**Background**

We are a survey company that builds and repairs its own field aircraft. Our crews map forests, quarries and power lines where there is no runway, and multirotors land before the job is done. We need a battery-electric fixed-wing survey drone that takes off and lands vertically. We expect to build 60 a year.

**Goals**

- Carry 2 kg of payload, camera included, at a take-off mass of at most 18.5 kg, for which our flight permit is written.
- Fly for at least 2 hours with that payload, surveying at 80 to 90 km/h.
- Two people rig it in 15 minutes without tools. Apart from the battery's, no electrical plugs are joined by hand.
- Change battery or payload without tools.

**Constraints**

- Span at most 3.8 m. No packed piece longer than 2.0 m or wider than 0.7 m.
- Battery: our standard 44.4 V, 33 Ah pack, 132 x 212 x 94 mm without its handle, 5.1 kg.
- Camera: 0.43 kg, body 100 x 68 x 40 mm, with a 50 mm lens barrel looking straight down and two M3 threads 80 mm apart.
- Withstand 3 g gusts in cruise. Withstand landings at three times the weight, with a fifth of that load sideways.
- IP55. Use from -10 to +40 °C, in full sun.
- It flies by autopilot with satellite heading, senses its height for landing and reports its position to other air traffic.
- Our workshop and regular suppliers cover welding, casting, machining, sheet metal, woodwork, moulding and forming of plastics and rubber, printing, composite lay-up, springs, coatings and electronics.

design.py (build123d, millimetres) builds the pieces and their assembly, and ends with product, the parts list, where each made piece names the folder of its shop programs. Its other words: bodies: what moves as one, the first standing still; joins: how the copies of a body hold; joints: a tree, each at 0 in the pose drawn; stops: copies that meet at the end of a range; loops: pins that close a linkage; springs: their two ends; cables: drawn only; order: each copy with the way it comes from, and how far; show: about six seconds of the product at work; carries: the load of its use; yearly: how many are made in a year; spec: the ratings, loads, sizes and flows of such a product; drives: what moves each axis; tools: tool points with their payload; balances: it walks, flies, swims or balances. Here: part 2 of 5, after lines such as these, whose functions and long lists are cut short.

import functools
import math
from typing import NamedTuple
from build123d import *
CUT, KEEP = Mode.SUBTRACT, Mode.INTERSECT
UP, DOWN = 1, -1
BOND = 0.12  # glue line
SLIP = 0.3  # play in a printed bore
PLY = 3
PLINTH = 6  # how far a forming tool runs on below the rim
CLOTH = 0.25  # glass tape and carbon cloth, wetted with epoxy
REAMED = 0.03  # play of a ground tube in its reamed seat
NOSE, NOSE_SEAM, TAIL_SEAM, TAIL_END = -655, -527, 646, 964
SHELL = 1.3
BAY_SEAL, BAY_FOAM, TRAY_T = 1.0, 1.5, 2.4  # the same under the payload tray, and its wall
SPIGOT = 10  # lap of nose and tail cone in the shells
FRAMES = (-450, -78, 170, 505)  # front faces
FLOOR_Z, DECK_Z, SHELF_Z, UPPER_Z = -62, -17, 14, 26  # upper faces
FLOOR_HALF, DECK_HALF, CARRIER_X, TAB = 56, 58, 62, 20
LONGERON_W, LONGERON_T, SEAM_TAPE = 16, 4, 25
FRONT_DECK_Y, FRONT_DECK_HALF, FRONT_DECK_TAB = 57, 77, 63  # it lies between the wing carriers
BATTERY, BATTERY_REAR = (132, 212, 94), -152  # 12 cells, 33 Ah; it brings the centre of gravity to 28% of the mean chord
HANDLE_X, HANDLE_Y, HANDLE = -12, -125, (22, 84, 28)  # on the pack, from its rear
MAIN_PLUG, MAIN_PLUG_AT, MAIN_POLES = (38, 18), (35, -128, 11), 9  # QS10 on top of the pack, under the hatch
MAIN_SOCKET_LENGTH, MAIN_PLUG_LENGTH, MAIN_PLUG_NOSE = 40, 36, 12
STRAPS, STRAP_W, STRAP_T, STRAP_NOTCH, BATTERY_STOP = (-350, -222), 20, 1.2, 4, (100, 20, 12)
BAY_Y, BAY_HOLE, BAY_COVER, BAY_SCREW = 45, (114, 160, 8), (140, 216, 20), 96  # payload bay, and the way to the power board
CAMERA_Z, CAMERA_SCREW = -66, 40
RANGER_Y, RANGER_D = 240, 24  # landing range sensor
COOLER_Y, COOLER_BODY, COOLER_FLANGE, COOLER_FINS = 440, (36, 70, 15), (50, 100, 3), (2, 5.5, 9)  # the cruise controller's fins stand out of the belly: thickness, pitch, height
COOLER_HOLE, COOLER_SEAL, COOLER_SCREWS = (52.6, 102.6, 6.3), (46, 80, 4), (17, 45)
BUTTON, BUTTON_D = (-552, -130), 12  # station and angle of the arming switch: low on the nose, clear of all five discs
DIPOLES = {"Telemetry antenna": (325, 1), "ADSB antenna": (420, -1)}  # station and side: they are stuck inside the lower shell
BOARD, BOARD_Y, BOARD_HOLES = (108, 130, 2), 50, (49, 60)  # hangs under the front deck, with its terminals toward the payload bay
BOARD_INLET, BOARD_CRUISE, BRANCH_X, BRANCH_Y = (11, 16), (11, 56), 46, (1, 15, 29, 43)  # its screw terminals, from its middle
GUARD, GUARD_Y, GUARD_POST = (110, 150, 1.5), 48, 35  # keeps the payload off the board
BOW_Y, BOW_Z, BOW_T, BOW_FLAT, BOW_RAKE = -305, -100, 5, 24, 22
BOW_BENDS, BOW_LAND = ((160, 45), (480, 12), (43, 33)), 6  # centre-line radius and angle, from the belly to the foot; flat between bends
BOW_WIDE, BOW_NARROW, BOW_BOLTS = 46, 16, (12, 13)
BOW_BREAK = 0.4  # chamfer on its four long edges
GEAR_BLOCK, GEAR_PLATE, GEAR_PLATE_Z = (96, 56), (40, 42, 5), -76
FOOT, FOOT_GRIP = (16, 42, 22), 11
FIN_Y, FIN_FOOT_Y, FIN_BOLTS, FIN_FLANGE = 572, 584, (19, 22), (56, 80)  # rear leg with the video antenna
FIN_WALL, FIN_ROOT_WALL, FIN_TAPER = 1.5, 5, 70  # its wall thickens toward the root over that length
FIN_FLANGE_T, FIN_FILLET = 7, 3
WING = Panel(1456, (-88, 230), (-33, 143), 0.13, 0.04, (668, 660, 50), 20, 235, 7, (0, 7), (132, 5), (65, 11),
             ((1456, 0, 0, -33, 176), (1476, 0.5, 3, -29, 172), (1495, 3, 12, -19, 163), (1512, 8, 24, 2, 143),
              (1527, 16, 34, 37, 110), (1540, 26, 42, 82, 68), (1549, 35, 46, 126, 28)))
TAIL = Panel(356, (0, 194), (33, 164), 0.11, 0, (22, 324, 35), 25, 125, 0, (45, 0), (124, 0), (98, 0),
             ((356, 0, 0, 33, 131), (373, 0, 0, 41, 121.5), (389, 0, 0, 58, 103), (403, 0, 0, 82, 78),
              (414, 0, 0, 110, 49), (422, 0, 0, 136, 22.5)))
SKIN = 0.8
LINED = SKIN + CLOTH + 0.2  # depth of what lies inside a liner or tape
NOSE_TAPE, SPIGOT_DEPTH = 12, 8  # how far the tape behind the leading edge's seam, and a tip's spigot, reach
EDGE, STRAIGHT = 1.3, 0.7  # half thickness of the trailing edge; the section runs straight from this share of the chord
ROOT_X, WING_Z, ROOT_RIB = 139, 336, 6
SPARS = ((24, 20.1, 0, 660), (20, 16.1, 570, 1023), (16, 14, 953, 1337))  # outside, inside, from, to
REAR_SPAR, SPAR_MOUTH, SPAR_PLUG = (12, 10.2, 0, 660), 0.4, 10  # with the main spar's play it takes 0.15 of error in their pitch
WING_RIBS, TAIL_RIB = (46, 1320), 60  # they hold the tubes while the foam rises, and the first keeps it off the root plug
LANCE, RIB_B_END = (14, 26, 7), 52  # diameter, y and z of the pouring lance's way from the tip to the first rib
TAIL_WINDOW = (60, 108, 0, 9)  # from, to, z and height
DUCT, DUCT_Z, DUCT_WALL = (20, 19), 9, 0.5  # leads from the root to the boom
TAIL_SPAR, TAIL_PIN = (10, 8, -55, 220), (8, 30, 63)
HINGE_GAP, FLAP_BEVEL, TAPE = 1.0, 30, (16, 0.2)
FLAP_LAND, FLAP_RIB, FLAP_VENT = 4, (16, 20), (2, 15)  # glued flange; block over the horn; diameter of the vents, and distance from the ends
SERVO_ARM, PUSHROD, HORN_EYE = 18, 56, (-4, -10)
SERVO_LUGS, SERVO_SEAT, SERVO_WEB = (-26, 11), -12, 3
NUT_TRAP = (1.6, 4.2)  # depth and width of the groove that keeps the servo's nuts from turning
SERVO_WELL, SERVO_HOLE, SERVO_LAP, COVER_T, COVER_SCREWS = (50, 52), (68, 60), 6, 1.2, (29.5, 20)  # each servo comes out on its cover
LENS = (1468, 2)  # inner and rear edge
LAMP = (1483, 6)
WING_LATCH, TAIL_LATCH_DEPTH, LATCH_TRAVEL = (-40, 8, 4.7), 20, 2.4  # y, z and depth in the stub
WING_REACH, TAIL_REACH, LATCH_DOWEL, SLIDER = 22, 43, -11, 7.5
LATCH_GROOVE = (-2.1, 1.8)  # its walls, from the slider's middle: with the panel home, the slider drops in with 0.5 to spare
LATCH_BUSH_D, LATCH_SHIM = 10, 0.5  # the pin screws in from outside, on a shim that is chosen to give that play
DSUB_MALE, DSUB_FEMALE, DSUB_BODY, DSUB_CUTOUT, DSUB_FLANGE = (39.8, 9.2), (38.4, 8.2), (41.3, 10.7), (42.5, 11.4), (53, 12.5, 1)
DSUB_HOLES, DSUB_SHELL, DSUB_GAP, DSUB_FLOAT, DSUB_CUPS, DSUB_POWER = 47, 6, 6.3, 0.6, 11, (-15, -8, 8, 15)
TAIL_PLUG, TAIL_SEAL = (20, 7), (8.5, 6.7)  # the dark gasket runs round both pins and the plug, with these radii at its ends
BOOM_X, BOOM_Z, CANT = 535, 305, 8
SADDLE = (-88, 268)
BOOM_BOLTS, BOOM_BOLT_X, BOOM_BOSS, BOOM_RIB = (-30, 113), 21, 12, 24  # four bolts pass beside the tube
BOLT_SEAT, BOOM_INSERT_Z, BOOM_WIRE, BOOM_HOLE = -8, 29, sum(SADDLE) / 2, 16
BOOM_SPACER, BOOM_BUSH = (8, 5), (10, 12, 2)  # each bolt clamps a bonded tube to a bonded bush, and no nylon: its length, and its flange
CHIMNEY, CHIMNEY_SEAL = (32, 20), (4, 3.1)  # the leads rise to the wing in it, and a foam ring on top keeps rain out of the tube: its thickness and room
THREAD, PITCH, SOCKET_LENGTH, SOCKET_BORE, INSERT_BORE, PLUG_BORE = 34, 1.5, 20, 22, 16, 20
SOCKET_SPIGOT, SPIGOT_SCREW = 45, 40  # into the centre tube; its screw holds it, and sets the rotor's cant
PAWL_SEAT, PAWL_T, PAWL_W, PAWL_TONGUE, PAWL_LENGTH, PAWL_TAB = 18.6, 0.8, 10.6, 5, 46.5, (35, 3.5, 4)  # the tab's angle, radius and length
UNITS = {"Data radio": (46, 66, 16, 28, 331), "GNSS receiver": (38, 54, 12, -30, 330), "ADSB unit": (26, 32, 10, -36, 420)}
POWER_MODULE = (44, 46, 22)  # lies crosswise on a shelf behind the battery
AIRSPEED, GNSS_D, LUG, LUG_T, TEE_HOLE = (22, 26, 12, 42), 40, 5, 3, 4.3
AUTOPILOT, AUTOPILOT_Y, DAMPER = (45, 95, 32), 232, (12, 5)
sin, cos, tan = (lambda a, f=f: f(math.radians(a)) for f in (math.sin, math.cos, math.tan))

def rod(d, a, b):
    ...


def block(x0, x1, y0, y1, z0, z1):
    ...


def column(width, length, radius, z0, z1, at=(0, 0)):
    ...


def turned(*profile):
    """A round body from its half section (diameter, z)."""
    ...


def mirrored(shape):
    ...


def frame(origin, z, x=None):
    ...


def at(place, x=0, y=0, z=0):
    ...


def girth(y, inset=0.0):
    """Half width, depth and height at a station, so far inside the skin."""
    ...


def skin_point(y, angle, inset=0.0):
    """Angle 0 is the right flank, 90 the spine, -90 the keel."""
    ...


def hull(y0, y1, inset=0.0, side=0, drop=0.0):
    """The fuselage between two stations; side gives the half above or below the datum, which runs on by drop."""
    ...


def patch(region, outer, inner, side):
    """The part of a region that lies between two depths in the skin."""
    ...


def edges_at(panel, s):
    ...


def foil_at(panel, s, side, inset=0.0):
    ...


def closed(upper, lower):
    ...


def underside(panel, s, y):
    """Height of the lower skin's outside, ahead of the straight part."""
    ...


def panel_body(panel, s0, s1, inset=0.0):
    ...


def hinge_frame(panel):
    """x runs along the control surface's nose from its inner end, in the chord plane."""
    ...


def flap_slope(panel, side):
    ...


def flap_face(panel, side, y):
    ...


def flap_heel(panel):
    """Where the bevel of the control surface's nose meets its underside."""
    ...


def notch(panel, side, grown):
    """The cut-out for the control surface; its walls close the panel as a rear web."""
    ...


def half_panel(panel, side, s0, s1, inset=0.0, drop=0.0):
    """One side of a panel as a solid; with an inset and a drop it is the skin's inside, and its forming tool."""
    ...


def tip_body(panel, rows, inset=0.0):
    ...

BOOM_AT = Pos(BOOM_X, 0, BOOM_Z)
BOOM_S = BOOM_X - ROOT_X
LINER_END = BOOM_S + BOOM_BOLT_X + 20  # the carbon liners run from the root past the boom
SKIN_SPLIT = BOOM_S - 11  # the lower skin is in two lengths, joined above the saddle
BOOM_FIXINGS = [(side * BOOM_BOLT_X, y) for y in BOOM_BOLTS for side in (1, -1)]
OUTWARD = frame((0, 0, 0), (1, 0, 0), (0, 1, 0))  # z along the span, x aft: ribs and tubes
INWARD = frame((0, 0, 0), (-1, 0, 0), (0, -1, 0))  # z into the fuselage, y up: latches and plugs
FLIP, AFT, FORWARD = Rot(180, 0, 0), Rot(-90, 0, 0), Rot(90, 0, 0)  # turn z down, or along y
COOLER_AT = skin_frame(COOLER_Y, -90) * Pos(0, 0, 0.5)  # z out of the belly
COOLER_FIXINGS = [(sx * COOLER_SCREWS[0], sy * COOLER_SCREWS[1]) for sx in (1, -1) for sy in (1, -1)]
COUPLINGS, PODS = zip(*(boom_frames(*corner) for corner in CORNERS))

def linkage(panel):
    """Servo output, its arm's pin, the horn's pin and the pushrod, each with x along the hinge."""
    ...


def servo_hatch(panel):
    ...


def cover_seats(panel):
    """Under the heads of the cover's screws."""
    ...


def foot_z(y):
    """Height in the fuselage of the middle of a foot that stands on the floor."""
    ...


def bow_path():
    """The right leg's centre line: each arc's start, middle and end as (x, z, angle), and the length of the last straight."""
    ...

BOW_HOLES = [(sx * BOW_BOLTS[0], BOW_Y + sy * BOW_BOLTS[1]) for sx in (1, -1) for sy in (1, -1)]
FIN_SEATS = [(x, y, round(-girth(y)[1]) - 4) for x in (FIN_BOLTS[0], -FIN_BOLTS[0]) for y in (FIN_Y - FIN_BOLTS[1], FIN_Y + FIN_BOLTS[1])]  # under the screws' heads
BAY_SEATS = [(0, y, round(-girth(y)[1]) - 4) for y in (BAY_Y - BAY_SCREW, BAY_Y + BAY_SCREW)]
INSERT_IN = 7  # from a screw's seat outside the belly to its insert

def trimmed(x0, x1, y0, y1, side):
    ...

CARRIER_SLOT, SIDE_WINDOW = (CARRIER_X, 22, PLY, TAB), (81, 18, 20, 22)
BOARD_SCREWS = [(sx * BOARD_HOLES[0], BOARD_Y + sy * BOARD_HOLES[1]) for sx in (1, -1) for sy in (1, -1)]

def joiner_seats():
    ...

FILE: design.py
def make_wing_carrier():
    """Takes the joiners' load into two frames."""
    y0, y1 = FRAMES[1] + PLY, FRAMES[2]
    with BuildPart() as part:
        with BuildSketch():
            Polygon((y0, DECK_Z - PLY), (y1, DECK_Z - PLY), (y1, 60), (20, 68), (y0, 68), align=None)
            with Locations((y0, CARRIER_SLOT[1]), (y1, CARRIER_SLOT[1])):
                Rectangle(2 * PLY, TAB)
            for d, y, z in joiner_seats():
                with Locations((y, z)):
                    Circle(d / 2, mode=CUT)
            with Locations(*[(FRONT_DECK_Y + side * FRONT_DECK_TAB, UPPER_Z - PLY / 2) for side in (1, -1)]):
                Rectangle(TAB + 0.2, PLY + 0.2, mode=CUT)
            for y, z, length, height in ((66, 28, 76, 62), (-46, 16, 40, 46)):
                with Locations((y, z)):
                    RectangleRounded(length, height, 12, mode=CUT)
        extrude(amount=PLY / 2, both=True)
    return part.part


SEAM_STATIONS = [NOSE_SEAM + SPIGOT + 2 + (TAIL_SEAM - NOSE_SEAM - 2 * SPIGOT - 4) * (k / 24) ** 1.4 for k in range(25)]


def seam_tape():
    """Laps the seam of the two shells from inside.."""
    def section(y):
        _, depth, height = girth(y, SHELL)
        angles = (-math.degrees(math.asin(SEAM_TAPE / 2 / depth)), 0, math.degrees(math.asin(SEAM_TAPE / 2 / height)))
        outer = [skin_point(y, angle, SHELL + 0.04) for angle in angles]
        return Wire.make_polygon([*outer, *(p - Vector(CLOTH, 0, 0) for p in outer[::-1])])
    return Solid.make_loft([section(y) for y in SEAM_STATIONS])


def make_right_seam_tape():
    return seam_tape()


def make_left_seam_tape():
    return mirrored(seam_tape())


def make_longeron():
    """Stiffens the seam of the two shells.."""
    edge = [(skin_point(y, 1.5, SHELL + CLOTH + 0.15).X, y) for y in SEAM_STATIONS]
    with BuildPart() as part:
        with BuildSketch():
            with BuildLine():
                Spline(*edge)
                Spline(*[(x - LONGERON_W + 0.7, y) for x, y in edge])
                for x, y in (edge[0], edge[-1]):
                    Line((x, y), (x - LONGERON_W + 0.7, y))
            make_face()
        extrude(amount=LONGERON_T / 2, both=True)
    return part.part


# ---------------------------------------------------------------- landing gear and payload bay

def bow_outline(s):
    """Leading and trailing edge of the bow at a distance from its middle, along the strip."""
    length = BOW_FLAT + sum(radius * math.radians(turn) for radius, turn in BOW_BENDS) + 2 * BOW_LAND
    share = min(max((s - BOW_FLAT) / (length - BOW_FLAT), 0), 1)
    half = (BOW_WIDE + (BOW_NARROW - BOW_WIDE) * share) / 2
    return -BOW_RAKE * share - half, -BOW_RAKE * share + half


def make_gear_bow():
    arcs, straight = bow_path()
    def section(x, z, angle, s):
        (front, rear), face, land = bow_outline(s), BOW_T / 2, BOW_T / 2 - BOW_BREAK
        half = [(front, land), (front + BOW_BREAK, face), (rear - BOW_BREAK, face), (rear, land)]
        return Wire.make_polygon([(x + up * sin(angle), y, z + up * cos(angle)) for y, up in (*((y, -up) for y, up in half), *half[::-1])])
    s, last, pieces = BOW_FLAT, section(0, -BOW_T / 2, 0, 0), []
    for (radius, turn), arc in zip(BOW_BENDS, arcs):
        x, z, angle = arc[0]
        steps = [(x + radius * (sin(a) - sin(angle)), z + radius * (cos(a) - cos(angle)), a, s + radius * math.radians(a - angle)) for a in (angle + turn * k / 8 for k in range(9))]
        sections = [section(*step) for step in steps]
        pieces += [Solid.make_loft([last, sections[0]], True), Solid.make_loft(sections)]
        s, last = steps[-1][3] + BOW_LAND, sections[-1]
    pieces.append(Solid.extrude(Face(last), (0, 0, -straight)))
    with BuildPart() as part:
        add(pieces)
        mirror(about=Plane.YZ)
        add([rod(4.5, (x, y - BOW_Y, 1), (x, y - BOW_Y, -BOW_T - 1)) for x, y in BOW_HOLES], mode=CUT)
    return part.part


def make_foot():
    with BuildPart() as part:
        Sphere(0.5)
        scale(by=FOOT)
        add(block(-BOW_T / 2, BOW_T / 2, -BOW_NARROW / 2, BOW_NARROW / 2, FOOT[2] / 2 - FOOT_GRIP, FOOT[2]), mode=CUT)
    return part.part


def make_gear_pad():
    with BuildPart() as part:
        add(column(2 * BOW_FLAT, BOW_WIDE, 4, BOW_Z, BOW_Z + 12, (0, BOW_Y)))
        add(hull(BOW_Y - 40, BOW_Y + 40, -BOND, DOWN), mode=CUT)
        add([rod(4.5, (x, y, BOW_Z - 1), (x, y, BOW_Z + 13)) for x, y in BOW_HOLES], mode=CUT)
    return part.part


def insert_hole(x, y, z):
    """Blind seat of an M4 insert whose mouth is at z, with room for the screw's tip."""
    return [rod(5, (x, y, z - 12), (x, y, z + 8)), rod(4.4, (x, y, z + 7), (x, y, z + 11))]


def make_gear_block():
    """Bonded between the two gear frames. The gear's screws pass through it into a tapped plate."""
    top = FLOOR_Z - PLY - BOND
    with BuildPart() as part:
        add(column(GEAR_BLOCK[0], GEAR_BLOCK[1] - 2 * BOND, 1, -110, top, (0, BOW_Y)))
        add([column(21, 48, 4, -111, top + 1, (x, BOW_Y)) for x in (34, -34)] + [column(10, 44, 4, -111, top + 1, (0, BOW_Y)), column(32, 12, 4, -111, top + 1, (0, BOW_Y))], mode=CUT)
        add(column(GEAR_PLATE[0] + SLIP, GEAR_PLATE[1] + SLIP, 4, GEAR_PLATE_Z, top + 1, (0, BOW_Y)), mode=CUT)
        add(hull(BOW_Y - 40, BOW_Y + 40, SHELL + BOND, DOWN), mode=KEEP)
        add([rod(4.5, (x, y, -111), (x, y, top)) for x, y in BOW_HOLES], mode=CUT)
    return part.part


def make_gear_plate():
    with BuildPart() as part:
        with BuildSketch():
            RectangleRounded(*GEAR_PLATE[:2], 5)
            Circle(9, mode=CUT)
            with GridLocations(2 * BOW_BOLTS[0], 2 * BOW_BOLTS[1], 2, 2):
                Circle(2, mode=CUT)
        extrude(amount=GEAR_PLATE[2])
    return part.part


def make_fin():
    """Rear leg: nylon lets the video antenna inside it see out. Its thick root takes the side load of a landing with drift.."""
    top, end = round(-girth(FIN_Y)[1]) + 12, foot_z(FIN_FOOT_Y) + FOOT[2] / 2
    def strut(z, y, chord, thick):
        return Pos(0, y, z) * Rot(0, 0, 90) * Wire.make_ellipse(chord / 2, thick / 2)
    root, foot = (top, FIN_Y, 68, 20), (end + 3, FIN_FOOT_Y, 30, 11)
    def hollow(depth, wall):
        z, y, chord, thick = (a + (b - a) * depth / (root[0] - foot[0]) for a, b in zip(root, foot))
        return strut(z, y, chord - 2 * wall, thick - 2 * wall)
    with BuildPart() as part:
        add(Solid.make_loft([strut(*root), strut(*foot)], True))
        add(patch(column(*FIN_FLANGE, 10, -100, -30, (0, FIN_Y)), -FIN_FLANGE_T, 4, DOWN))
        fillet(part.faces().sort_by(SortBy.AREA)[-1].edges().filter_by(lambda edge: edge.bounding_box().min.Z > top - FIN_TAPER), FIN_FILLET)
        add(Solid.make_loft([hollow(-1, FIN_ROOT_WALL), hollow(FIN_TAPER, FIN_WALL), strut(end + 10, FIN_FOOT_Y, 27, 8)], True), mode=CUT)
        add(hull(FIN_Y - 65, FIN_Y + 65, -BOND, DOWN), mode=CUT)
        add(block(-BOW_T / 2, BOW_T / 2, FIN_FOOT_Y - BOW_NARROW / 2, FIN_FOOT_Y + BOW_NARROW / 2, end - FOOT_GRIP, end + 4))
        add([Pos(seat) * turned((0, -FIN_FLANGE_T), (9, -FIN_FLANGE_T), (9, 0), (4.5, 0), (4.5, 12), (0, 12)) for seat in FIN_SEATS], mode=CUT)
    return part.part


def make_fin_block():
    with BuildPart() as part:
        add(column(FIN_FLANGE[0] + 16, FIN_FLANGE[1] + 36, 6, -100, -58, (0, FIN_Y - 6)))
        add([rod(12, (x, y, -100), (x, y, z + INSERT_IN + 13)) for x, y, z in FIN_SEATS])
        add([column(20, 26, 4, -101, -57, (0, FIN_Y + d)) for d in (22, -22)] + [column(56, 20, 4, -101, -57, (0, FIN_Y - 49))], mode=CUT)
        add(hull(FIN_Y - 70, FIN_Y + 65, SHELL + BOND, DOWN), mode=KEEP)
        add([s for x, y, z in FIN_SEATS for s in insert_hole(x, y, z + INSERT_IN)] + [rod(7 + SLIP, (0, FIN_Y, -100), (0, FIN_Y, -50))], mode=CUT)
    return part.part


def bay_outline(grown):
    width, length, radius = BAY_HOLE
    return column(width + 2 * grown, length + 2 * grown, radius + grown, -130, -40, (0, BAY_Y))


def make_bay_frame():
    with BuildPart() as part:
        add(patch(column(*BAY_COVER, -129, -41, (0, BAY_Y)).cut(bay_outline(0.5)), 0, SHELL + 4.5, DOWN))
        add([rod(12, (x, y, z), (x, y, z + INSERT_IN + 13)) for x, y, z in BAY_SEATS])
        add(hull(BAY_Y - 120, BAY_Y + 120, SHELL + BOND, DOWN), mode=KEEP)
        add([s for x, y, z in BAY_SEATS for s in insert_hole(x, y, z + INSERT_IN)], mode=CUT)
    return part.part


def make_bay_seal():
    return patch(bay_outline(8).cut(bay_outline(2)), -BAY_FOAM, 0, DOWN)


WINDOW_Z = round(-girth(BAY_Y)[1]) - 2


def make_payload_tray():
    inside = lambda depth: hull(BAY_Y - 120, BAY_Y + 120, depth, DOWN)
    with BuildPart() as part:
        add(patch(column(*BAY_COVER, -130, -40, (0, BAY_Y)), -BAY_SEAL - TRAY_T, -BAY_SEAL, DOWN))
        add(patch(bay_outline(-0.7).cut(bay_outline(-2.5)), -BAY_SEAL - 1, 10, DOWN))  # rim that enters the opening and stiffens the tray
        add([rod(13, (x, y, z), (x, y, z + 8)).cut(inside(-BOND)) for x, y, z in BAY_SEATS])  # land on the belly, and set the seal's squeeze
        add(rod(62, (0, BAY_Y, WINDOW_Z - 3), (0, BAY_Y, WINDOW_Z + 5)))
        add([rod(12, (x, BAY_Y, -120), (x, BAY_Y, CAMERA_Z)) & inside(-BAY_SEAL - 1) for x in (CAMERA_SCREW, -CAMERA_SCREW)])
        add([rod(50, (0, BAY_Y, -130), (0, BAY_Y, -60)), rod(56 + SLIP, (0, BAY_Y, WINDOW_Z), (0, BAY_Y, -60))], mode=CUT)
        for x in (CAMERA_SCREW, -CAMERA_SCREW):
            add([rod(3.4, (x, BAY_Y, -130), (x, BAY_Y, 0)), rod(7.6, (x, BAY_Y, -130), (x, BAY_Y, CAMERA_Z - 3))], mode=CUT)
        add([rod(4.5, (x, y, z - 1), (x, y, z + 12)) for x, y, z in BAY_SEATS], mode=CUT)
    return part.part


def make_camera():
    with BuildPart() as part:
        add(column(100, 68, 8, 0, 40))
        fillet(part.edges().group_by(Axis.Z)[-1], 3)
        add(turned((0, -26), (40, -26), (42, -29), (50, -29), (50, -14), (56, -12), (56, 1), (0, 1)))
        add([rod(3, (x, 0, 0), (x, 0, 7)) for x in (CAMERA_SCREW, -CAMERA_SCREW)], mode=CUT)
    return part.part


def make_window():
    return turned((0, 0), (56, 0), (56, 2), (0, 2))


# ---------------------------------------------------------------- battery and bought electronics

def make_battery():
    """The pack with its carrying handle, and the hood that its two leads leave."""
    (wide, long, high), top, (x, y, z) = HANDLE, BATTERY[2], MAIN_PLUG_AT
    half = MAIN_PLUG[0] / 2
    with BuildPart() as part:
        Box(*BATTERY, align=(Align.CENTER, Align.MAX, Align.MIN))
        fillet(part.edges(), 5)
        with BuildSketch(Plane.YZ.offset(HANDLE_X)), Locations((HANDLE_Y, top)):
            RectangleRounded(long, 2 * high, 12)
            RectangleRounded(long - 6, 2 * high - 6, 9, mode=CUT)
        extrude(amount=wide / 2, both=True)
        add(block(x - half, x + half, y - MAIN_SOCKET_LENGTH - 18, y, top, top + z - MAIN_PLUG[1] / 2))
        add(block(x - half, x + half, y - MAIN_SOCKET_LENGTH - 18, y - MAIN_SOCKET_LENGTH - 8, top, top + z + MAIN_PLUG[1] / 2 - 2))
    return part.part


def make_strap():
    half, top = BATTERY[0] / 2, BATTERY[2]
    with BuildPart() as part:
        with BuildSketch(Plane.XZ):
            for t, mode in ((STRAP_T, Mode.ADD), (0, CUT)):
                side = [(FLOOR_HALF - STRAP_NOTCH + t / 4, -PLY - t), (half + t, 1 - t), (half + t, top - 2.9 + 0.4 * t), (half - 2.9 + 0.4 * t, top + t)]
                Polygon(*side, *[(-x, z) for x, z in side[::-1]], align=None, mode=mode)
        extrude(amount=STRAP_W / 2, both=True)
    return part.part


def make_battery_stop():
    with BuildPart() as part:
        Box(*BATTERY_STOP)
    return part.part


def unit(width, length, height, sockets=2):
    """A cased module with two screw lugs and keyed sockets in its top."""
    with BuildPart() as part:
        add(column(width, length, 3, 0, height))
        chamfer(part.edges().group_by(Axis.Z)[-1], 1)
        add(column(9, length + 4 * LUG, 4, 0, LUG_T))
        with Locations((0, length / 2 + LUG, LUG_T), (0, -length / 2 - LUG, LUG_T)):
            Hole(1.7)
        for side in (1, -1)[:sockets]:
            add(block(-6, 6, side * (length / 2 - 6) - 2, side * (length / 2 - 6) + 2, height - 3, height), mode=CUT)
    return part.part


def make_power_module():
    return unit(*POWER_MODULE)


def make_data_radio():
    return unit(*UNITS["Data radio"][:3])


def make_gnss_receiver():
    return unit(*UNITS["GNSS receiver"][:3])


def make_adsb_unit():
    return unit(*UNITS["ADSB unit"][:3])


def make_airspeed_sensor():
    return unit(*AIRSPEED[:3])


def make_arming_switch():
    return turned((0, -18), (BUTTON_D, -18), (BUTTON_D, 0), (15, 0), (14, 1.5), (9, 1.5), (8.4, 3), (0, 3))


def make_cruise_controller():
    """Its potted body lies inside the belly; flange and fins lie outside, along +z."""
    (wide, long, high), (thick, pitch, fin) = COOLER_BODY, COOLER_FINS
    with BuildPart() as part:
        add([column(wide, long, 3, -high, 0), column(*COOLER_FLANGE[:2], 5, 0, COOLER_FLANGE[2])])
        with BuildSketch(Plane.XY.offset(COOLER_FLANGE[2])), GridLocations(pitch, 0, 7, 1):
            Rectangle(thick, long)
        extrude(amount=fin)
        add([rod(3.4, (x, y, 0), (x, y, COOLER_FLANGE[2])) for x, y in COOLER_FIXINGS], mode=CUT)
    return part.part


def make_cooler_frame():
    """Bonded inside the belly."""
    (wide, long, radius), lap = COOLER_HOLE, SHELL + BOND
    with BuildPart() as part:
        add(patch(column(wide + 15, long + 15, 10, -120, -40, (0, COOLER_Y)), lap, lap + 1.5, DOWN))
        add(column(wide - 2 * SLIP, long - 2 * SLIP, radius - SLIP, -120, -40, (0, COOLER_Y)) & COOLER_AT * block(-40, 40, -70, 70, -5.5, 0))
        add([COOLER_AT * rod(9, (x, y, -9.5), (x, y, -1)) for x, y in COOLER_FIXINGS])
        add([COOLER_AT * column(*(size + 1 for size in COOLER_BODY[:2]), 3.5, -20, 1), COOLER_AT * column(*(size + 0.6 for size in COOLER_SEAL), -BAY_SEAL, 1)], mode=CUT)
        add([COOLER_AT * rod(4, (x, y, -8), (x, y, 1)) for x, y in COOLER_FIXINGS], mode=CUT)
    return part.part


def make_cooler_seal():
    with BuildPart() as part:
        with BuildSketch(Plane.XY.offset(-BAY_SEAL)):
            RectangleRounded(*COOLER_SEAL)
            RectangleRounded(*(size + 2 for size in COOLER_BODY[:2]), 2, mode=CUT)
        extrude(amount=BAY_FOAM)
    return part.part


def make_gnss_antenna():
    return turned((0, 0), (GNSS_D, 0), (GNSS_D, 9), (GNSS_D - 10, 14), (0, 14))


def make_autopilot():
    width, length, height = AUTOPILOT
    with BuildPart() as part:
        add(column(width, length, 4, 0, 16))
        add(column(38, 38, 4, 16, height))
        chamfer(part.edges().group_by(Axis.Z)[-1], 2)
        add([block(x - 5, x + 5, y - 2, y + 2, 12, 16) for x in (-13, 0, 13) for y in (-40, -31, 31, 40)], mode=CUT)  # JST GH sockets
    return part.part


def make_damper():
    return turned((0, 0), (DAMPER[0], 0), (DAMPER[0] - 2, DAMPER[1] / 2), DAMPER, (0, DAMPER[1]))


def make_range_sensor():
    with BuildPart() as part:
        add(turned((0, 0), (RANGER_D - 2, 0), (RANGER_D, 1), (RANGER_D, 24), (0, 24)))
        add([rod(8, (x, 0, 0), (x, 0, 1)) for x in (5, -5)], mode=CUT)
    return part.part


def make_antenna_socket():
    """SMA bulkhead jack, 1/4-36."""
    with BuildPart() as part:
        add(turned((0, -10), (3, -10), (3, -5), (6.35, -5), (6.35, 10), (4.6, 10), (4.6, 8), (0, 8)))
        with BuildSketch():
            RegularPolygon(5.5, 6)
        extrude(amount=2.5)
    return part.part


def make_video_antenna():
    return turned((0, -120), (5, -120), (7, -117), (7, 0), (4, 0), (4, 6), (0, 6))


def dipole(name):
    y, side = DIPOLES[name]
    return patch(block(*sorted((side * 35, side * 110)), y - 7, y + 7, -100, -16), SHELL + 0.1, SHELL + 0.7, DOWN)


def make_telemetry_antenna():
    return dipole("Telemetry antenna")


def make_adsb_antenna():
    return dipole("ADSB antenna")


def main_connector(less, y0, y1):
    return AFT * column(*(size - less for size in MAIN_PLUG), 5 - less / 2, y0, y1)


def make_battery_socket():
    """QS10: the shrouded half is on the pack."""
    with BuildPart() as part:
        add(main_connector(0, -MAIN_SOCKET_LENGTH, 0))
        add(main_connector(3, -MAIN_PLUG_NOSE - 0.2, 0), mode=CUT)
    return part.part


def make_battery_plug():
    with BuildPart() as part:
        add([main_connector(0, 0, MAIN_PLUG_LENGTH), main_connector(2.96, -MAIN_PLUG_NOSE, 0)])
        add([rod(2, (side * MAIN_PLUG[0] / 2, y, -10), (side * MAIN_PLUG[0] / 2, y, 10)) for y in range(10, 31, 5) for side in (1, -1)], mode=CUT)  # finger grips
    return part.part


def make_power_board():
    with BuildPart() as part:
        with BuildSketch():
            Rectangle(*BOARD[:2])
            with GridLocations(2 * BOARD_HOLES[0], 2 * BOARD_HOLES[1], 2, 2):
                Circle(1.6, mode=CUT)
            with Locations(*[(side * x, y) for x, y in (BOARD_CRUISE, *((BRANCH_X, y) for y in BRANCH_Y)) for side in (1, -1)]):
                Circle(2.15, mode=CUT)  # under the screw terminals
        extrude(amount=BOARD[2])
    return part.part


def make_board_guard():
    with BuildPart() as part:
        with BuildSketch():
            RectangleRounded(*GUARD[:2], 8)
            with Locations(*[(x, y - GUARD_Y) for x, y in BOARD_SCREWS]):
                Circle(1.7, mode=CUT)
        extrude(amount=GUARD[2])
    return part.part


# ---------------------------------------------------------------- wings and tails

def notch_edges(panel):
    """The formed edges round the control surface's cut-out are broken."""
    _, length, chord = panel.flap
    face = hinge_frame(panel) * Pos(0, -HINGE_GAP, flap_face(panel, DOWN, -HINGE_GAP)) * Rot(math.degrees(math.atan(flap_slope(panel, DOWN))), 0, 0)
    ends = [face * Pos(x, 0, 0) * Rot(0, turn, 0) * block(-2, 2, 0.4, chord + 5, -2, 0.35) for x, turn in ((-HINGE_GAP, -45), (length + HINGE_GAP, 45))]
    return [face * Rot(40, 0, 0) * block(-0.6, length + 0.6, -2, 2, -2, 0.35), *ends]


def trailing_break(panel):
    corner = lambda s: Wire.make_polygon([(s, edges_at(panel, s)[1] + y, -EDGE - z) for y, z in ((-1.2, 0.6), (0.4, 0.6), (0.4, -1))])
    return Solid.make_loft([corner(-1), corner(panel.span + 1)], True)


@functools.cache
def skin(panel, side, s0, s1):
    with BuildPart() as part:
        add(half_panel(panel, side, s0, s1))
        add(trimmed(s0, s1, -300, 300, side), mode=KEEP)
        add(half_panel(panel, side, s0 - 5, s1 + 5, SKIN, PLINTH), mode=CUT)
        if side == DOWN:
            add(trailing_break(panel), mode=CUT)
        if side == DOWN and s1 == panel.span:
            add(column(*SERVO_HOLE, 5, -30, 1, servo_hatch(panel)), mode=CUT)
            add(notch_edges(panel), mode=CUT)
        if side == DOWN and panel == WING:
            add([rod(d, (s, y, -30), (s, y, 1)) for d, s, y in boom_holes(s0, s1)], mode=CUT)
    return part.part


def boom_holes(s0, s1):
    """Diameter and place of those between two stations: for the saddle's four bosses, and for the leads."""
    holes = [*((BOOM_BOSS + 0.5, BOOM_S + x, y) for x, y in BOOM_FIXINGS), (BOOM_HOLE, BOOM_S, BOOM_WIRE)]
    return [hole for hole in holes if s0 < hole[1] < s1]


def make_right_upper_skin():
    return skin(WING, UP, 0, WING.span)


def make_left_upper_skin():
    return mirrored(make_right_upper_skin())


def make_right_inner_skin():
    return skin(WING, DOWN, 0, SKIN_SPLIT)


def make_left_inner_skin():
    return mirrored(make_right_inner_skin())


def make_right_outer_skin():
    return skin(WING, DOWN, SKIN_SPLIT, WING.span)


def make_left_outer_skin():
    return mirrored(make_right_outer_skin())


def make_right_tail_top():
    return skin(TAIL, UP, 0, TAIL.span)


def make_left_tail_top():
    return mirrored(make_right_tail_top())


def make_right_tail_bottom():
    return skin(TAIL, DOWN, 0, TAIL.span)


def make_left_tail_bottom():
    return mirrored(make_right_tail_bottom())

def rib(panel, s, thick, inset, holes, slots=(), nose=0, end=None):
    """The rib from station s outward, lying flat, with holes (d, y, z) and slots (from, to, z, height).."""
    upper, lower = ([Vector(p.Y, p.Z) for p in foil_at(panel, s + thick, side, inset)] for side in (UP, DOWN))
    in_notch = panel.flap[0] < s < panel.flap[0] + panel.flap[1]
    end = end or upper[-1].X - (panel.flap[2] + HINGE_GAP + 0.6 if in_notch else 10)
    with BuildPart() as part:
        with BuildSketch():
            add(Face(closed(upper, lower)))
            with Locations((end + 100, 0), (edges_at(panel, s)[0] + nose - 100, 0)):
                Rectangle(200, 100, mode=CUT)
            for d, y, z in holes:
                with Locations((y, z)):
                    Circle(d / 2, mode=CUT)
            for y0, y1, z, height in slots:
                with Locations(((y0 + y1) / 2, z)):
                    RectangleRounded(y1 - y0, height, 1.5, mode=CUT)
        extrude(amount=thick / 2, both=True)
    return part.part


def rib_at(s, thick=PLY):
    return Pos(s + thick / 2, 0, 0) * OUTWARD


def tube_holes(s, play=0.2):
    spar = next(outside for outside, _, _, end in SPARS if s < end)
    return [(spar + play, *WING.spar)] + [(REAR_SPAR[0] + play, *WING.rear)] * (s < REAR_SPAR[3])


class Duct(NamedTuple):
    """A tube that keeps a lead's way open through the foam."""
    d: float
    start: tuple
    end: tuple


SERVO_DUCT = Duct(9, (BOOM_S + 8, BOOM_WIRE, 13), (861, 68.2, 11.5))
LAMP_DUCT = Duct(5, (909, 64.7, 14), (WING.span - 4, 36.2, 7))
TAIL_DUCT = Duct(7, (ROOT_RIB + 2.3, TAIL.plug[0], 0), (104, 91.3, 0))
DUCTS = {WING: (SERVO_DUCT, LAMP_DUCT), TAIL: (TAIL_DUCT,)}


def duct_frame(duct):
    return frame(duct.start, Vector(duct.end) - Vector(duct.start))


def duct_room(duct, play):
    return duct_frame(duct) * rod(duct.d + play, (0, 0, -1), (0, 0, math.dist(duct.start, duct.end) + 1))


def make_duct(duct):
    return make_ring(duct.d - 2 * DUCT_WALL, duct.d, math.dist(duct.start, duct.end))


def make_spar_plug(size):
    """Keeps the foam out of a tube's outer end.."""
    return turned((0, -SPAR_PLUG), (size[1] - 1, -SPAR_PLUG), (size[1] - 0.04, 1 - SPAR_PLUG), (size[1] - 0.04, 0), (0, 0))


def make_wing_root_rib():
    (y, z), (wide, high) = WING.plug, DSUB_CUTOUT
    holes = [*tube_holes(0, REAMED), (LATCH_BUSH_D + 0.2, *WING_LATCH[:2]), (3.2, y + DSUB_HOLES / 2, z), (3.2, y - DSUB_HOLES / 2, z)]
    return rib(WING, 0, ROOT_RIB, LINED, holes, [(y - wide / 2, y + wide / 2, z, high)])


def make_wing_rib_a():
    return rib(WING, WING_RIBS[0], PLY, LINED, [*tube_holes(WING_RIBS[0], REAMED), (DUCT[0] + 0.2, BOOM_WIRE, DUCT_Z)])


def make_wing_rib_b():
    """Short, so that foam and air pass behind it."""
    (s0, *start), (s1, *end) = LAMP_DUCT.start, LAMP_DUCT.end
    lamp = [a + (b - a) * (WING_RIBS[1] + PLY / 2 - s0) / (s1 - s0) for a, b in zip(start, end)]
    return rib(WING, WING_RIBS[1], PLY, SKIN + BOND, [*tube_holes(WING_RIBS[1]), LANCE, (LAMP_DUCT.d + SLIP, *lamp)], nose=NOSE_TAPE + 2, end=RIB_B_END)


TAIL_TUBES = [(TAIL_SPAR[0] + 0.2, *TAIL.spar), (TAIL_PIN[0] + 0.2, *TAIL.rear)]


def make_tail_root_rib():
    y, z = TAIL.plug
    return rib(TAIL, 0, ROOT_RIB, SKIN + BOND, TAIL_TUBES, [(y - TAIL_PLUG[0] / 2 - 0.1, y + TAIL_PLUG[0] / 2 + 0.1, z, TAIL_PLUG[1] + 0.2)])


def make_tail_rib_a():
    return rib(TAIL, TAIL_RIB, PLY, SKIN + BOND, TAIL_TUBES, [TAIL_WINDOW], NOSE_TAPE + 2)


BOOM_FACES, INSERT_Z = (BOOM_S - BOOM_RIB / 2, BOOM_S + BOOM_RIB / 2), BOOM_Z + BOOM_INSERT_Z - WING_Z
BOOM_RIB_ENDS, DUCT_ENDS = (-45, 150), (WING_RIBS[0] - 2, BOOM_FACES[0] + 3)


def boom_ears(grown=0.0):
    half, high = BOOM_BOLT_X + 7 + grown, INSERT_Z + BOOM_BUSH[0] + grown
    return [block(BOOM_S - half, BOOM_S + half, y - 7 - grown, y + 7 + grown, -30, high) for y in BOOM_BOLTS]


@functools.cache
def boom_rib():
    """Hard point between the two spars, with four ears that the saddle is bolted to.."""
    s0, s1 = BOOM_FACES
    with BuildPart() as part:
        add([block(s0, s1, *BOOM_RIB_ENDS, -30, 40), *boom_ears()])
        add(panel_body(WING, BOOM_S - 40, BOOM_S + 40, LINED), mode=KEEP)
        add([rod(d, (s0 - 1, y, z), (s1 + 1, y, z)) for d, y, z in tube_holes(s0)], mode=CUT)
        add(OUTWARD * column(56, 23, 8, s0 - 1, s1 + 1, (45, 10)), mode=CUT)  # the lance and the foam pass through it
        add([rod(d, (s0 - 1, BOOM_WIRE, DUCT_Z), (end, BOOM_WIRE, DUCT_Z)) for d, end in ((DUCT[0] + SLIP, DUCT_ENDS[1]), (DUCT[1], s1 - 3))], mode=CUT)
        add([rod(BOOM_HOLE, (BOOM_S, BOOM_WIRE, -30), (BOOM_S, BOOM_WIRE, DUCT_Z)), duct_room(SERVO_DUCT, SLIP)], mode=CUT)
        add([rod(BOOM_SPACER[0] + SLIP, (BOOM_S + x, y, -30), (BOOM_S + x, y, INSERT_Z + BOOM_BUSH[0])) for x, y in BOOM_FIXINGS], mode=CUT)
    return part.part


def make_right_boom_rib():
    return boom_rib()


def make_left_boom_rib():
    return mirrored(boom_rib())


def lining(panel, s0, s1):
    with BuildPart() as part:
        add(panel_body(panel, s0, s1, SKIN + 0.1))
        add(panel_body(panel, s0 - 1, s1 + 1, SKIN + 0.1 + CLOTH), mode=CUT)
    return part.part


@functools.cache
def liner(side):
    """Carbon cloth at 45 degrees, which takes the boom's twist to the root. It is vacuum-bagged into the open skin in its cradle, cured and inspected.
    The lower one runs on round the nose against the cradle's lip bar, and laps the upper skin there.."""
    upper = block(-5, LINER_END + 5, -200, 300, 0, 50).cut(nose_room(WING, -6, LINER_END + 6, NOSE_TAPE))
    with BuildPart() as part:
        add(lining(WING, 0, LINER_END))
        add(upper, mode=KEEP if side == UP else CUT)
        if side == DOWN:
            add([rod(d, (s, y, -30), (s, y, 1)) for d, s, y in boom_holes(0, LINER_END)], mode=CUT)
    return part.part


def make_right_upper_liner():
    return liner(UP)


def make_left_upper_liner():
    return mirrored(liner(UP))


def make_right_lower_liner():
    return liner(DOWN)


def make_left_lower_liner():
    return mirrored(liner(DOWN))


def nose_room(panel, s0, s1, depth):
    def outline(s):
        y = edges_at(panel, s)[0]
        return Wire.make_polygon([(s, y - 5, -30), (s, y + depth, -30), (s, y + depth, 30), (s, y - 5, 30)])
    return Solid.make_loft([outline(s0), outline(s1)], True)


@functools.cache
def nose_tape(panel, s0):
    """Glass tape that laps the seam of the leading edge from inside.."""
    s1 = panel.span - SPIGOT_DEPTH - 1
    with BuildPart() as part:
        add(lining(panel, s0, s1))
        add(nose_room(panel, s0 - 2, s1 + 2, NOSE_TAPE), mode=KEEP)
    return part.part


def make_right_nose_tape():
    return nose_tape(WING, LINER_END)


def make_left_nose_tape():
    return mirrored(make_right_nose_tape())


def make_tail_nose_tape():
    return nose_tape(TAIL, ROOT_RIB)


def rib_room(panel, s, end):
    return block(s, s + PLY, edges_at(panel, s)[0] + NOSE_TAPE + 1.5, end, -30, 40)


def foam_core(panel, s0, inside):
    """The panel stands on its root between two cradles. The foam is poured through a lance from the open tip, 15% over its free rise,
    and the air leaves by a vented plate that is then clamped on the tip. It bonds to both skins and backs them all over.."""
    s1 = panel.span - SPIGOT_DEPTH - 1
    with BuildPart() as part:
        add(panel_body(panel, s0, s1, SKIN + 0.05))
        add(nose_room(panel, s0 - 2, s1 + 2, NOSE_TAPE + 0.5).cut(panel_body(panel, s0 - 3, s1 + 3, LINED)), mode=CUT)
        add([notch(panel, side, SKIN + 0.05) & block(0, 2000, 0, 300, *sorted((0, side * 29))) for side in (UP, DOWN)], mode=CUT)
        add([*servo_frame_room(panel), *(duct_room(duct, 0.05) for duct in DUCTS[panel])], mode=CUT)
        add(inside, mode=CUT)
    return part.part


@functools.cache
def wing_foam():
    """Outboard of the boom the spars are waxed: the panel slides on them as it warms and cools."""
    tubes = [rod(d + 0.05, (s0, y, z), (s1, y, z)) for (d, _, s0, s1), (y, z) in (*((size, WING.spar) for size in SPARS), (REAR_SPAR, WING.rear))]
    rib_b = rib_room(WING, WING_RIBS[1], RIB_B_END).cut(rod(LANCE[0] - 0.2, (0, *LANCE[1:]), (WING.span, *LANCE[1:])))
    length, flange, thick = BOOM_BUSH
    with BuildPart() as part:
        add(panel_body(WING, WING_RIBS[0] + PLY, LINER_END + 1, LINED - 0.05))
        add([block(*BOOM_FACES, *BOOM_RIB_ENDS, -30, 40), *boom_ears(0.05), duct_room(SERVO_DUCT, 0.05), tubes[0], tubes[-1]], mode=CUT)
        add([rod(flange + 0.1, (BOOM_S + x, y, INSERT_Z), (BOOM_S + x, y, INSERT_Z + length + thick + 0.05)) for x, y in BOOM_FIXINGS], mode=CUT)
        add(rod(DUCT[0] + 0.05, (0, BOOM_WIRE, DUCT_Z), (BOOM_S, BOOM_WIRE, DUCT_Z)), mode=CUT)
        add(foam_core(WING, LINER_END + 1, [rib_b, *tubes]))
    return part.part


def make_right_wing_foam():
    return wing_foam()


def make_left_wing_foam():
    return mirrored(wing_foam())


@functools.cache
def tail_foam():
    tubes = [rod(d + 0.05, (0, y, z), (end, y, z)) for d, end, (y, z) in ((TAIL_SPAR[0], TAIL_SPAR[3], TAIL.spar), (TAIL_PIN[0], TAIL_PIN[2], TAIL.rear))]
    y0, y1, z, high = TAIL_WINDOW
    rib_a = rib_room(TAIL, TAIL_RIB, 300).cut(block(0, TAIL.span, y0 + 1, y1 - 1, z - high / 2 + 0.2, z + high / 2 - 0.2))
    return foam_core(TAIL, ROOT_RIB, [rib_a, *tubes, Pos(0, *TAIL.plug) * INWARD * make_tail_plug()])


def make_right_tail_foam():
    return tail_foam()


def make_left_tail_foam():
    return mirrored(tail_foam())


def tip_shell(panel, solid_ahead):
    """A tip with its spigot, hollow behind solid_ahead."""
    s, _, _, lead, chord = panel.tip[0]
    with BuildPart() as part:
        add(tip_body(panel, panel.tip))
        add(panel_body(panel, s - SPIGOT_DEPTH, s + 1, SKIN + BOND) & block(0, s + 2, lead + 4, lead + chord * STRAIGHT - 2, -30, 30))
        room = tip_body(panel, ((s - 12, 0, 0, lead - 1, chord + 2), *panel.tip[:4]), SKIN + BOND + 1.2)
        add(room & block(0, 2000, solid_ahead, lead + chord * STRAIGHT - 4, -30, 60), mode=CUT)
    return part.part


def lens_room(grown):
    return column(100 + 2 * grown, 100 + 2 * grown, 12 + grown, -30, 60, (LENS[0] + 50, LENS[1] - 50))


def lamp_bore(d, y0, y1):
    return rod(d, (LAMP[0], y0, LAMP[1]), (LAMP[0], y1, LAMP[1]))


@functools.cache
def wing_tip():
    with BuildPart() as part:
        add(tip_shell(WING, LENS[1] + 4))
        add([lens_room(BOND), lamp_bore(8 + SLIP, LENS[1] - 1, LENS[1] + 8)], mode=CUT)
    return part.part


def make_right_wing_tip():
    return wing_tip()


def make_left_wing_tip():
    return mirrored(wing_tip())


@functools.cache
def lens():
    with BuildPart() as part:
        add(tip_body(WING, WING.tip))
        add(lens_room(0), mode=KEEP)
        add(lamp_bore(10, LENS[1] - 9, LENS[1] + 1), mode=CUT)
    return part.part


def make_right_lens():
    return lens()


def make_left_lens():
    return mirrored(lens())


def make_lamp():
    return turned((0, -4), (8, -4), (8, 3), (6, 6), (3, 7.5), (0, 7.5))


def make_tail_tip():
    return tip_shell(TAIL, TAIL.end[0] + 14)


# The control surfaces are of the skins' own sheet, so that they grow and shrink with their cut-outs: a formed tray under a flat top.
# Both are built in the frame of the hinge tape.
TRAY_RIM = -SKIN - 0.05


def flap_point(panel, side, y):
    """Where a point on a face of the control surface lies from the hinge."""
    point = at(tape_frame(panel).inverse() * hinge_frame(panel), 0, y, flap_face(panel, side, y))
    return Vector(point.Y, point.Z)


def flap_sheet(panel, front, z0, z1):
    half = panel.flap[1] / 2
    return block(-half, half, flap_point(panel, UP, 0).X + front, flap_point(panel, UP, panel.flap[2]).X, z0, z1)


def flap_hump(panel, inset=0.0):
    """The tray without its flange, running on above it; with the skin as inset it is the inside, and the forming tool."""
    chord, floor, half = panel.flap[2], TRAY_RIM - SKIN, panel.flap[1] / 2 - FLAP_LAND - inset
    heel, tail = flap_point(panel, DOWN, flap_heel(panel)), flap_point(panel, DOWN, chord - FLAP_LAND - 2)
    feet = [Vector(flap_point(panel, UP, 0).X + FLAP_LAND + 1, floor), Vector(flap_point(panel, UP, chord).X - FLAP_LAND, floor)]
    tops = [foot + (foot - low) * (3 - floor) / (floor - low.Y) for foot, low in zip(feet, (heel, tail))]
    with BuildPart() as part:
        with BuildSketch(Plane.YZ):
            Polygon(tops[0], heel, tail, tops[1], align=None)
            if inset:
                offset(amount=-inset, kind=Kind.INTERSECTION)
        extrude(amount=half + 5, both=True)
        with BuildSketch(Plane.XZ), Locations((0, floor + 5)):
            Trapezoid(2 * (half + 5 * tan(15)), 25, 75, rotation=180, align=(Align.CENTER, Align.MIN))
        extrude(amount=2 * chord, both=True, mode=KEEP)
    return part.part


def flap_vents(panel):
    """In the tray's lowest line: they let out air with height, and water."""
    point = flap_point(panel, DOWN, flap_heel(panel) + 4)
    return [(side * (panel.flap[1] / 2 - FLAP_VENT[1]), point.X, point.Y) for side in (1, -1)]


def flap_tray(panel):
    with BuildPart() as part:
        add(flap_hump(panel) & flap_sheet(panel, 0, -30, TRAY_RIM))
        add(flap_sheet(panel, 1, TRAY_RIM - SKIN, TRAY_RIM))
        add(flap_hump(panel, SKIN), mode=CUT)
        add([rod(FLAP_VENT[0], (x, y, z - 2), (x, y, z + 2)) for x, y, z in flap_vents(panel)], mode=CUT)
    return part.part


def flap_top(panel):
    with BuildPart() as part:
        add(flap_sheet(panel, 0, -SKIN, 0))
    return part.part


def flap_rib(panel):
    """Backs the horn, and spreads its load into both sheets.."""
    with BuildPart() as part:
        add(flap_hump(panel, SKIN + BOND))
        add(block(-FLAP_RIB[0] / 2, FLAP_RIB[0] / 2, 0, flap_point(panel, DOWN, flap_heel(panel) + FLAP_RIB[1]).X, -30, -SKIN - BOND), mode=KEEP)
    return part.part


def make_aileron():
    return flap_tray(WING)


def make_aileron_top():
    return flap_top(WING)


def make_aileron_rib():
    return flap_rib(WING)


def make_ruddervator():
    return flap_tray(TAIL)


def make_ruddervator_top():
    return flap_top(TAIL)


def make_ruddervator_rib():
    return flap_rib(TAIL)


def tape_frame(panel):
    """On the upper face over the gap: its x is the hinge's axis."""
    y = -HINGE_GAP / 2
    return hinge_frame(panel) * Pos(panel.flap[1] / 2, y, flap_face(panel, UP, y)) * Rot(-math.degrees(math.atan(flap_slope(panel, UP))), 0, 0)


def make_hinge_tape(panel):
    return block(-panel.flap[1] / 2, panel.flap[1] / 2, -TAPE[0] / 2, TAPE[0] / 2, 0, TAPE[1])


def make_horn():
    with BuildPart() as part:
        add(column(16, 18, 2, -1.2 - BOND, -BOND, (0, 9)))
        with BuildSketch(Plane.YZ):
            with Locations(HORN_EYE):
                Circle(3.2)
            Polygon((1, -1), (HORN_EYE[0] - 2.4, HORN_EYE[1] + 2), (HORN_EYE[0] + 1.4, HORN_EYE[1] - 2.8), (16, -1), align=None)
            with Locations(HORN_EYE):
                Circle(1.1, mode=CUT)
        extrude(amount=1.5, both=True)
    return part.part


def make_servo_case():
    """30 x 10 x 30 wing servo; its output shaft is x."""
    with BuildPart() as part:
        add(block(-34, -5, -22.5, 7.5, -5, 5))
        chamfer(part.edges().filter_by(Axis.X), 0.8)
        add(block(SERVO_SEAT, SERVO_SEAT + 2, SERVO_LUGS[0] - 3, SERVO_LUGS[1] + 3, -4, 4))
        add(rod(9.4, (-5, 0, 0), (-3.5, 0, 0)))
        add([rod(5.05, (-11, 0, 0), (0, 0, 0)), *(rod(2.2, (SERVO_SEAT - 1, y, 0), (SERVO_SEAT + 3, y, 0)) for y in SERVO_LUGS)], mode=CUT)
    return part.part


def make_servo_arm():
    with BuildPart() as part:
        with BuildSketch(Plane.YZ):
            Circle(4)
            Polygon((-4, 0), (-2.6, -SERVO_ARM), (2.6, -SERVO_ARM), (4, 0), align=None)
            with Locations((0, -SERVO_ARM)):
                Circle(2.6)
                Circle(1.1, mode=CUT)
        extrude(amount=1.5, both=True)
        add([rod(5, (-10.9, 0, 0), (0, 0, 0)), rod(4, (0, 0, 0), (2.5, 0, 0))])
    return part.part


def make_pushrod():
    with BuildPart() as part:
        add(rod(2, (0, 2.5, 0), (0, PUSHROD - 2.5, 0)))
        for y, inward in ((0, 1), (PUSHROD, -1)):
            add([rod(6, (-1.5, y, 0), (1.5, y, 0)), rod(2.8, (0, y + 2 * inward, 0), (0, y + 11 * inward, 0))])
            add(rod(3.6, (-2, y, 0), (2, y, 0)), mode=CUT)
    return part.part


LINK_BUSH = [(2.1, 0), (3.54, 0), (3.54, 3.2), (5.6, 3.2), (5.6, 4), (2.1, 4)]


def make_link_bush():
    return turned(*LINK_BUSH)


def lower_layer(panel, size, radius, outer, inner):
    """What lies between two depths in the lower skin, round the servo's opening."""
    s, y = servo_hatch(panel)
    with BuildPart() as part:
        add(column(*size, radius, -30, 2, (s, y)))
        add(panel_body(panel, s - 45, s + 45, outer), mode=KEEP)
        add(panel_body(panel, s - 46, s + 46, inner), mode=CUT)
    return part.part


def servo_frame_parts(panel, outer, grown):
    """The flange that laps the skin, the well's wall and the bosses of the screws."""
    (s, y), more = servo_hatch(panel), lambda size, side: [value + 2 * (side + grown) for value in size]
    posts = [column(*more(SERVO_WELL, 1.2), 5, -30, 40, (s, y)), *(rod(6.5 + 2 * grown, (px, py, -30), (px, py, pz + 8.5 + grown)) for px, py, pz in cover_seats(panel))]
    return [lower_layer(panel, more(SERVO_HOLE, SERVO_LAP), 8, outer, COVER_T + 1.3 + grown), *posts]


def servo_frame_room(panel):
    return servo_frame_parts(panel, 0, 0.1)


@functools.cache
def servo_frame(panel):
    """A closed well between the two skins, with a ledge for the cover.."""
    s, y = servo_hatch(panel)
    with BuildPart() as part:
        add(servo_frame_parts(panel, 0, 0))
        add(panel_body(panel, s - 47, s + 47, SKIN + BOND), mode=KEEP)
        add([column(*SERVO_WELL, 4, -31, 41, (s, y)), lower_layer(panel, SERVO_HOLE, 5, 0, COVER_T)], mode=CUT)
        add([*(duct_room(duct, SLIP) for duct in DUCTS[panel]), *(rod(1.7, (px, py, -30), (px, py, pz + 7.5)) for px, py, pz in cover_seats(panel))], mode=CUT)
    return part.part


def make_right_wing_servo_frame():
    return servo_frame(WING)


def make_left_wing_servo_frame():
    return mirrored(servo_frame(WING))


def make_right_tail_servo_frame():
    return servo_frame(TAIL)


def make_left_tail_servo_frame():
    return mirrored(servo_frame(TAIL))


@functools.cache
def servo_cover(panel):
    """Lies flush in the skin."""
    (s, y), servo, x0 = servo_hatch(panel), linkage(panel)[0], SERVO_SEAT - SERVO_WEB
    with BuildPart() as part:
        add(lower_layer(panel, [size - 2 * SLIP for size in SERVO_HOLE], 5 - SLIP, 0, COVER_T))
        for web in ((x0 - NUT_TRAP[0], SERVO_SEAT), (x0 - 16, x0 - 16 + SERVO_WEB)):
            add(servo * block(*web, SERVO_LUGS[0] - 4, SERVO_LUGS[1] + 4, -30, 4) & panel_body(panel, s - 44, s + 44, COVER_T / 2))
        add(servo * block(x0 - NUT_TRAP[0] - 1, x0, SERVO_LUGS[0] - 5, SERVO_LUGS[1] + 5, -NUT_TRAP[1] / 2, NUT_TRAP[1] / 2), mode=CUT)
        add([rod(5.5, (px, py, pz), (px, py, pz + 1)) for px, py, pz in cover_seats(panel)])
        add([servo * block(x0 - 17, SERVO_SEAT + 1, -22.6, 7.6, -5.1, 5), *(servo * rod(2.2, (x0 - 1, lug, 0), (SERVO_SEAT + 1, lug, 0)) for lug in SERVO_LUGS)], mode=CUT)
        add([servo * column(12, 27, 2, -30, 0, (2, 0)), *(rod(2.4, (px, py, -30), (px, py, 0)) for px, py, _ in cover_seats(panel))], mode=CUT)
    return part.part


def make_right_wing_cover():
    return servo_cover(WING)


def make_left_wing_cover():
    return mirrored(servo_cover(WING))


def make_right_tail_cover():
    return servo_cover(TAIL)


def make_left_tail_cover():
    return mirrored(servo_cover(TAIL))


def latch_nose(depth, end, tip=3.6):
    """Groove and cone of a latch pin, whose slider stands at depth."""
    near, far = (depth + wall for wall in LATCH_GROOVE)
    return [(8, near), (5, near), (5, far), (8, far), (8, end - 4), (tip, end), (0, end)]


LATCH_STUD, LATCH_TIP, LATCH_KEY = 12, 14, (2.5, 3, 4.5)  # the hexagon socket in the tip: across flats, depth, and depth of its hole
LATCH_PIN = [(0, -LATCH_STUD), (4, -LATCH_STUD), (5, 0.5 - LATCH_STUD), (5, 0), (8, 0), *latch_nose(WING_LATCH[2], LATCH_TIP, 4.6)]
LATCH_BUSH = [(LATCH_BUSH_D - 1, 0), (LATCH_BUSH_D, 0.5), (LATCH_BUSH_D, ROOT_RIB - LATCH_SHIM), (16, ROOT_RIB - LATCH_SHIM), (16, 11)]
LATCH_BUSH_RELIEF = (5.5, 2.5)  # for the run-out of the pin's thread
TAIL_PIN_PROFILE = [(0, -TAIL_PIN[2]), (7, -TAIL_PIN[2]), (8, 0.5 - TAIL_PIN[2]), *latch_nose(TAIL_LATCH_DEPTH, TAIL_PIN[1])]


def make_latch_pin():
    flats, deep, drilled = LATCH_KEY
    with BuildPart() as part:
        add(turned(*LATCH_PIN))
        with BuildSketch(Plane.XY.offset(LATCH_TIP)):
            RegularPolygon(flats / 2, 6, major_radius=False)
        extrude(amount=-deep, mode=CUT)
        add(rod(flats, (0, 0, LATCH_TIP - drilled), (0, 0, LATCH_TIP - deep)), mode=CUT)
    return part.part


def make_latch_bush():
    """Bonded into the root rib, with its flange inside.."""
    wide, deep = LATCH_BUSH_RELIEF
    return turned(*LATCH_BUSH, (5, LATCH_BUSH[-1][1]), (5, deep + 0.1), (wide, deep), (wide, 0))


def make_tail_pin():
    return turned(*TAIL_PIN_PROFILE)


def slider(reach):
    """Its hole's upper edge lies in the pin's groove until the end is pressed.."""
    with BuildPart() as part:
        with BuildSketch() as outline:
            Polygon((-SLIDER, -reach), (SLIDER, -reach), (SLIDER, 8), (2.2, 8), (2.2, 6), (-2.2, 6), (-2.2, 8), (-SLIDER, 8), align=None)
            fillet(outline.vertices().group_by(Axis.Y)[0], 3)
            with Locations((0, -LATCH_TRAVEL)):
                Circle(5, mode=CUT)
            with Locations((0, LATCH_DOWEL - LATCH_TRAVEL / 2)):
                Rectangle(3, 2 + LATCH_TRAVEL, mode=CUT)
        extrude(amount=1.5, both=True)
    return part.part


def make_wing_latch():
    return slider(WING_REACH)


def make_tail_latch():
    return slider(TAIL_REACH)


def dsub_half():
    """Flange, body and solder cups; z is the way that the shell points, from the flange's back."""
    with BuildPart() as part:
        add([column(*DSUB_FLANGE[:2], 1.5, 0, DSUB_FLANGE[2]), column(*DSUB_BODY, 2, -4, 0), column(13, 6, 1, -DSUB_CUPS, -4)])
        add([rod(5, (x, 0, -DSUB_CUPS), (x, 0, -4)) for x in DSUB_POWER])
        add([rod(3.1, (x, 0, 0), (x, 0, DSUB_FLANGE[2])) for x in (DSUB_HOLES / 2, -DSUB_HOLES / 2)], mode=CUT)
    return part.part


def make_wing_plug():
    face = DSUB_FLANGE[2]
    with BuildPart() as part:
        add([dsub_half(), column(*DSUB_MALE, 2.4, face, face + DSUB_SHELL)])
        add(column(*(size - 0.8 for size in DSUB_MALE), 2, face, face + DSUB_SHELL), mode=CUT)
        add([rod(3.6, (x, 0, face), (x, 0, face + 5.4)) for x in DSUB_POWER])
    return part.part


def make_wing_socket():
    face = DSUB_FLANGE[2]
    with BuildPart() as part:
        add([dsub_half(), column(*DSUB_FEMALE, 2, face, face + DSUB_SHELL)])
        add([rod(3.6, (x, 0, face), (x, 0, face + DSUB_SHELL)) for x in DSUB_POWER], mode=CUT)
    return part.part


def make_tail_plug():
    """The duct is sealed onto its cable outlet."""
    with BuildPart() as part:
        add(column(*TAIL_PLUG, 1.6, -ROOT_RIB - 2, 7))
        add(rod(TAIL_DUCT.d - 2 * DUCT_WALL - 0.4, (0, 0, -ROOT_RIB - 5), (0, 0, -ROOT_RIB)))
    return part.part


def make_tail_socket():
    with BuildPart() as part:
        add(block(-TAIL_PLUG[0] / 2 - 1, TAIL_PLUG[0] / 2 + 1, -TAIL_PLUG[1] / 2 - 1, TAIL_PLUG[1] / 2 + 1, 0.2, 16))
        add(column(TAIL_PLUG[0] + 0.3, TAIL_PLUG[1] + 0.3, 1.5, 0, 7.2), mode=CUT)
    return part.part


# ---------------------------------------------------------------- booms

SPIGOT_SEATS = [Pos(0, y, 0) * Rot(0, CANT, 0) * FLIP for y in (SADDLE[0] + SPIGOT_SCREW, SADDLE[1] - SPIGOT_SCREW)]  # z along the screws, from the tube's axis
PAWL_AT = frame((0, -PAWL_SEAT, -SOCKET_LENGTH - SPIGOT_SCREW), (0, -1, 0), (0, 0, 1))  # in a coupling: z along that screw, x toward the collar
PAWL_BEDS = [BOOM_AT.inverse() * coupling * PAWL_AT for coupling in COUPLINGS[:2]]
WIRE_SLOPE = (underside(WING, BOOM_S, BOOM_WIRE + 10) - underside(WING, BOOM_S, BOOM_WIRE - 10)) / 20
CHIMNEY_TOP = frame((0, BOOM_WIRE, WING_Z - BOOM_Z + underside(WING, BOOM_S, BOOM_WIRE) - CHIMNEY_SEAL[1]), (0, -WIRE_SLOPE, 1), (1, 0, 0))


def pawl_groove(bed):
    return bed * block(-5.3, PAWL_LENGTH, -PAWL_W / 2 - 0.2, PAWL_W / 2 + 0.2, 0, 5)
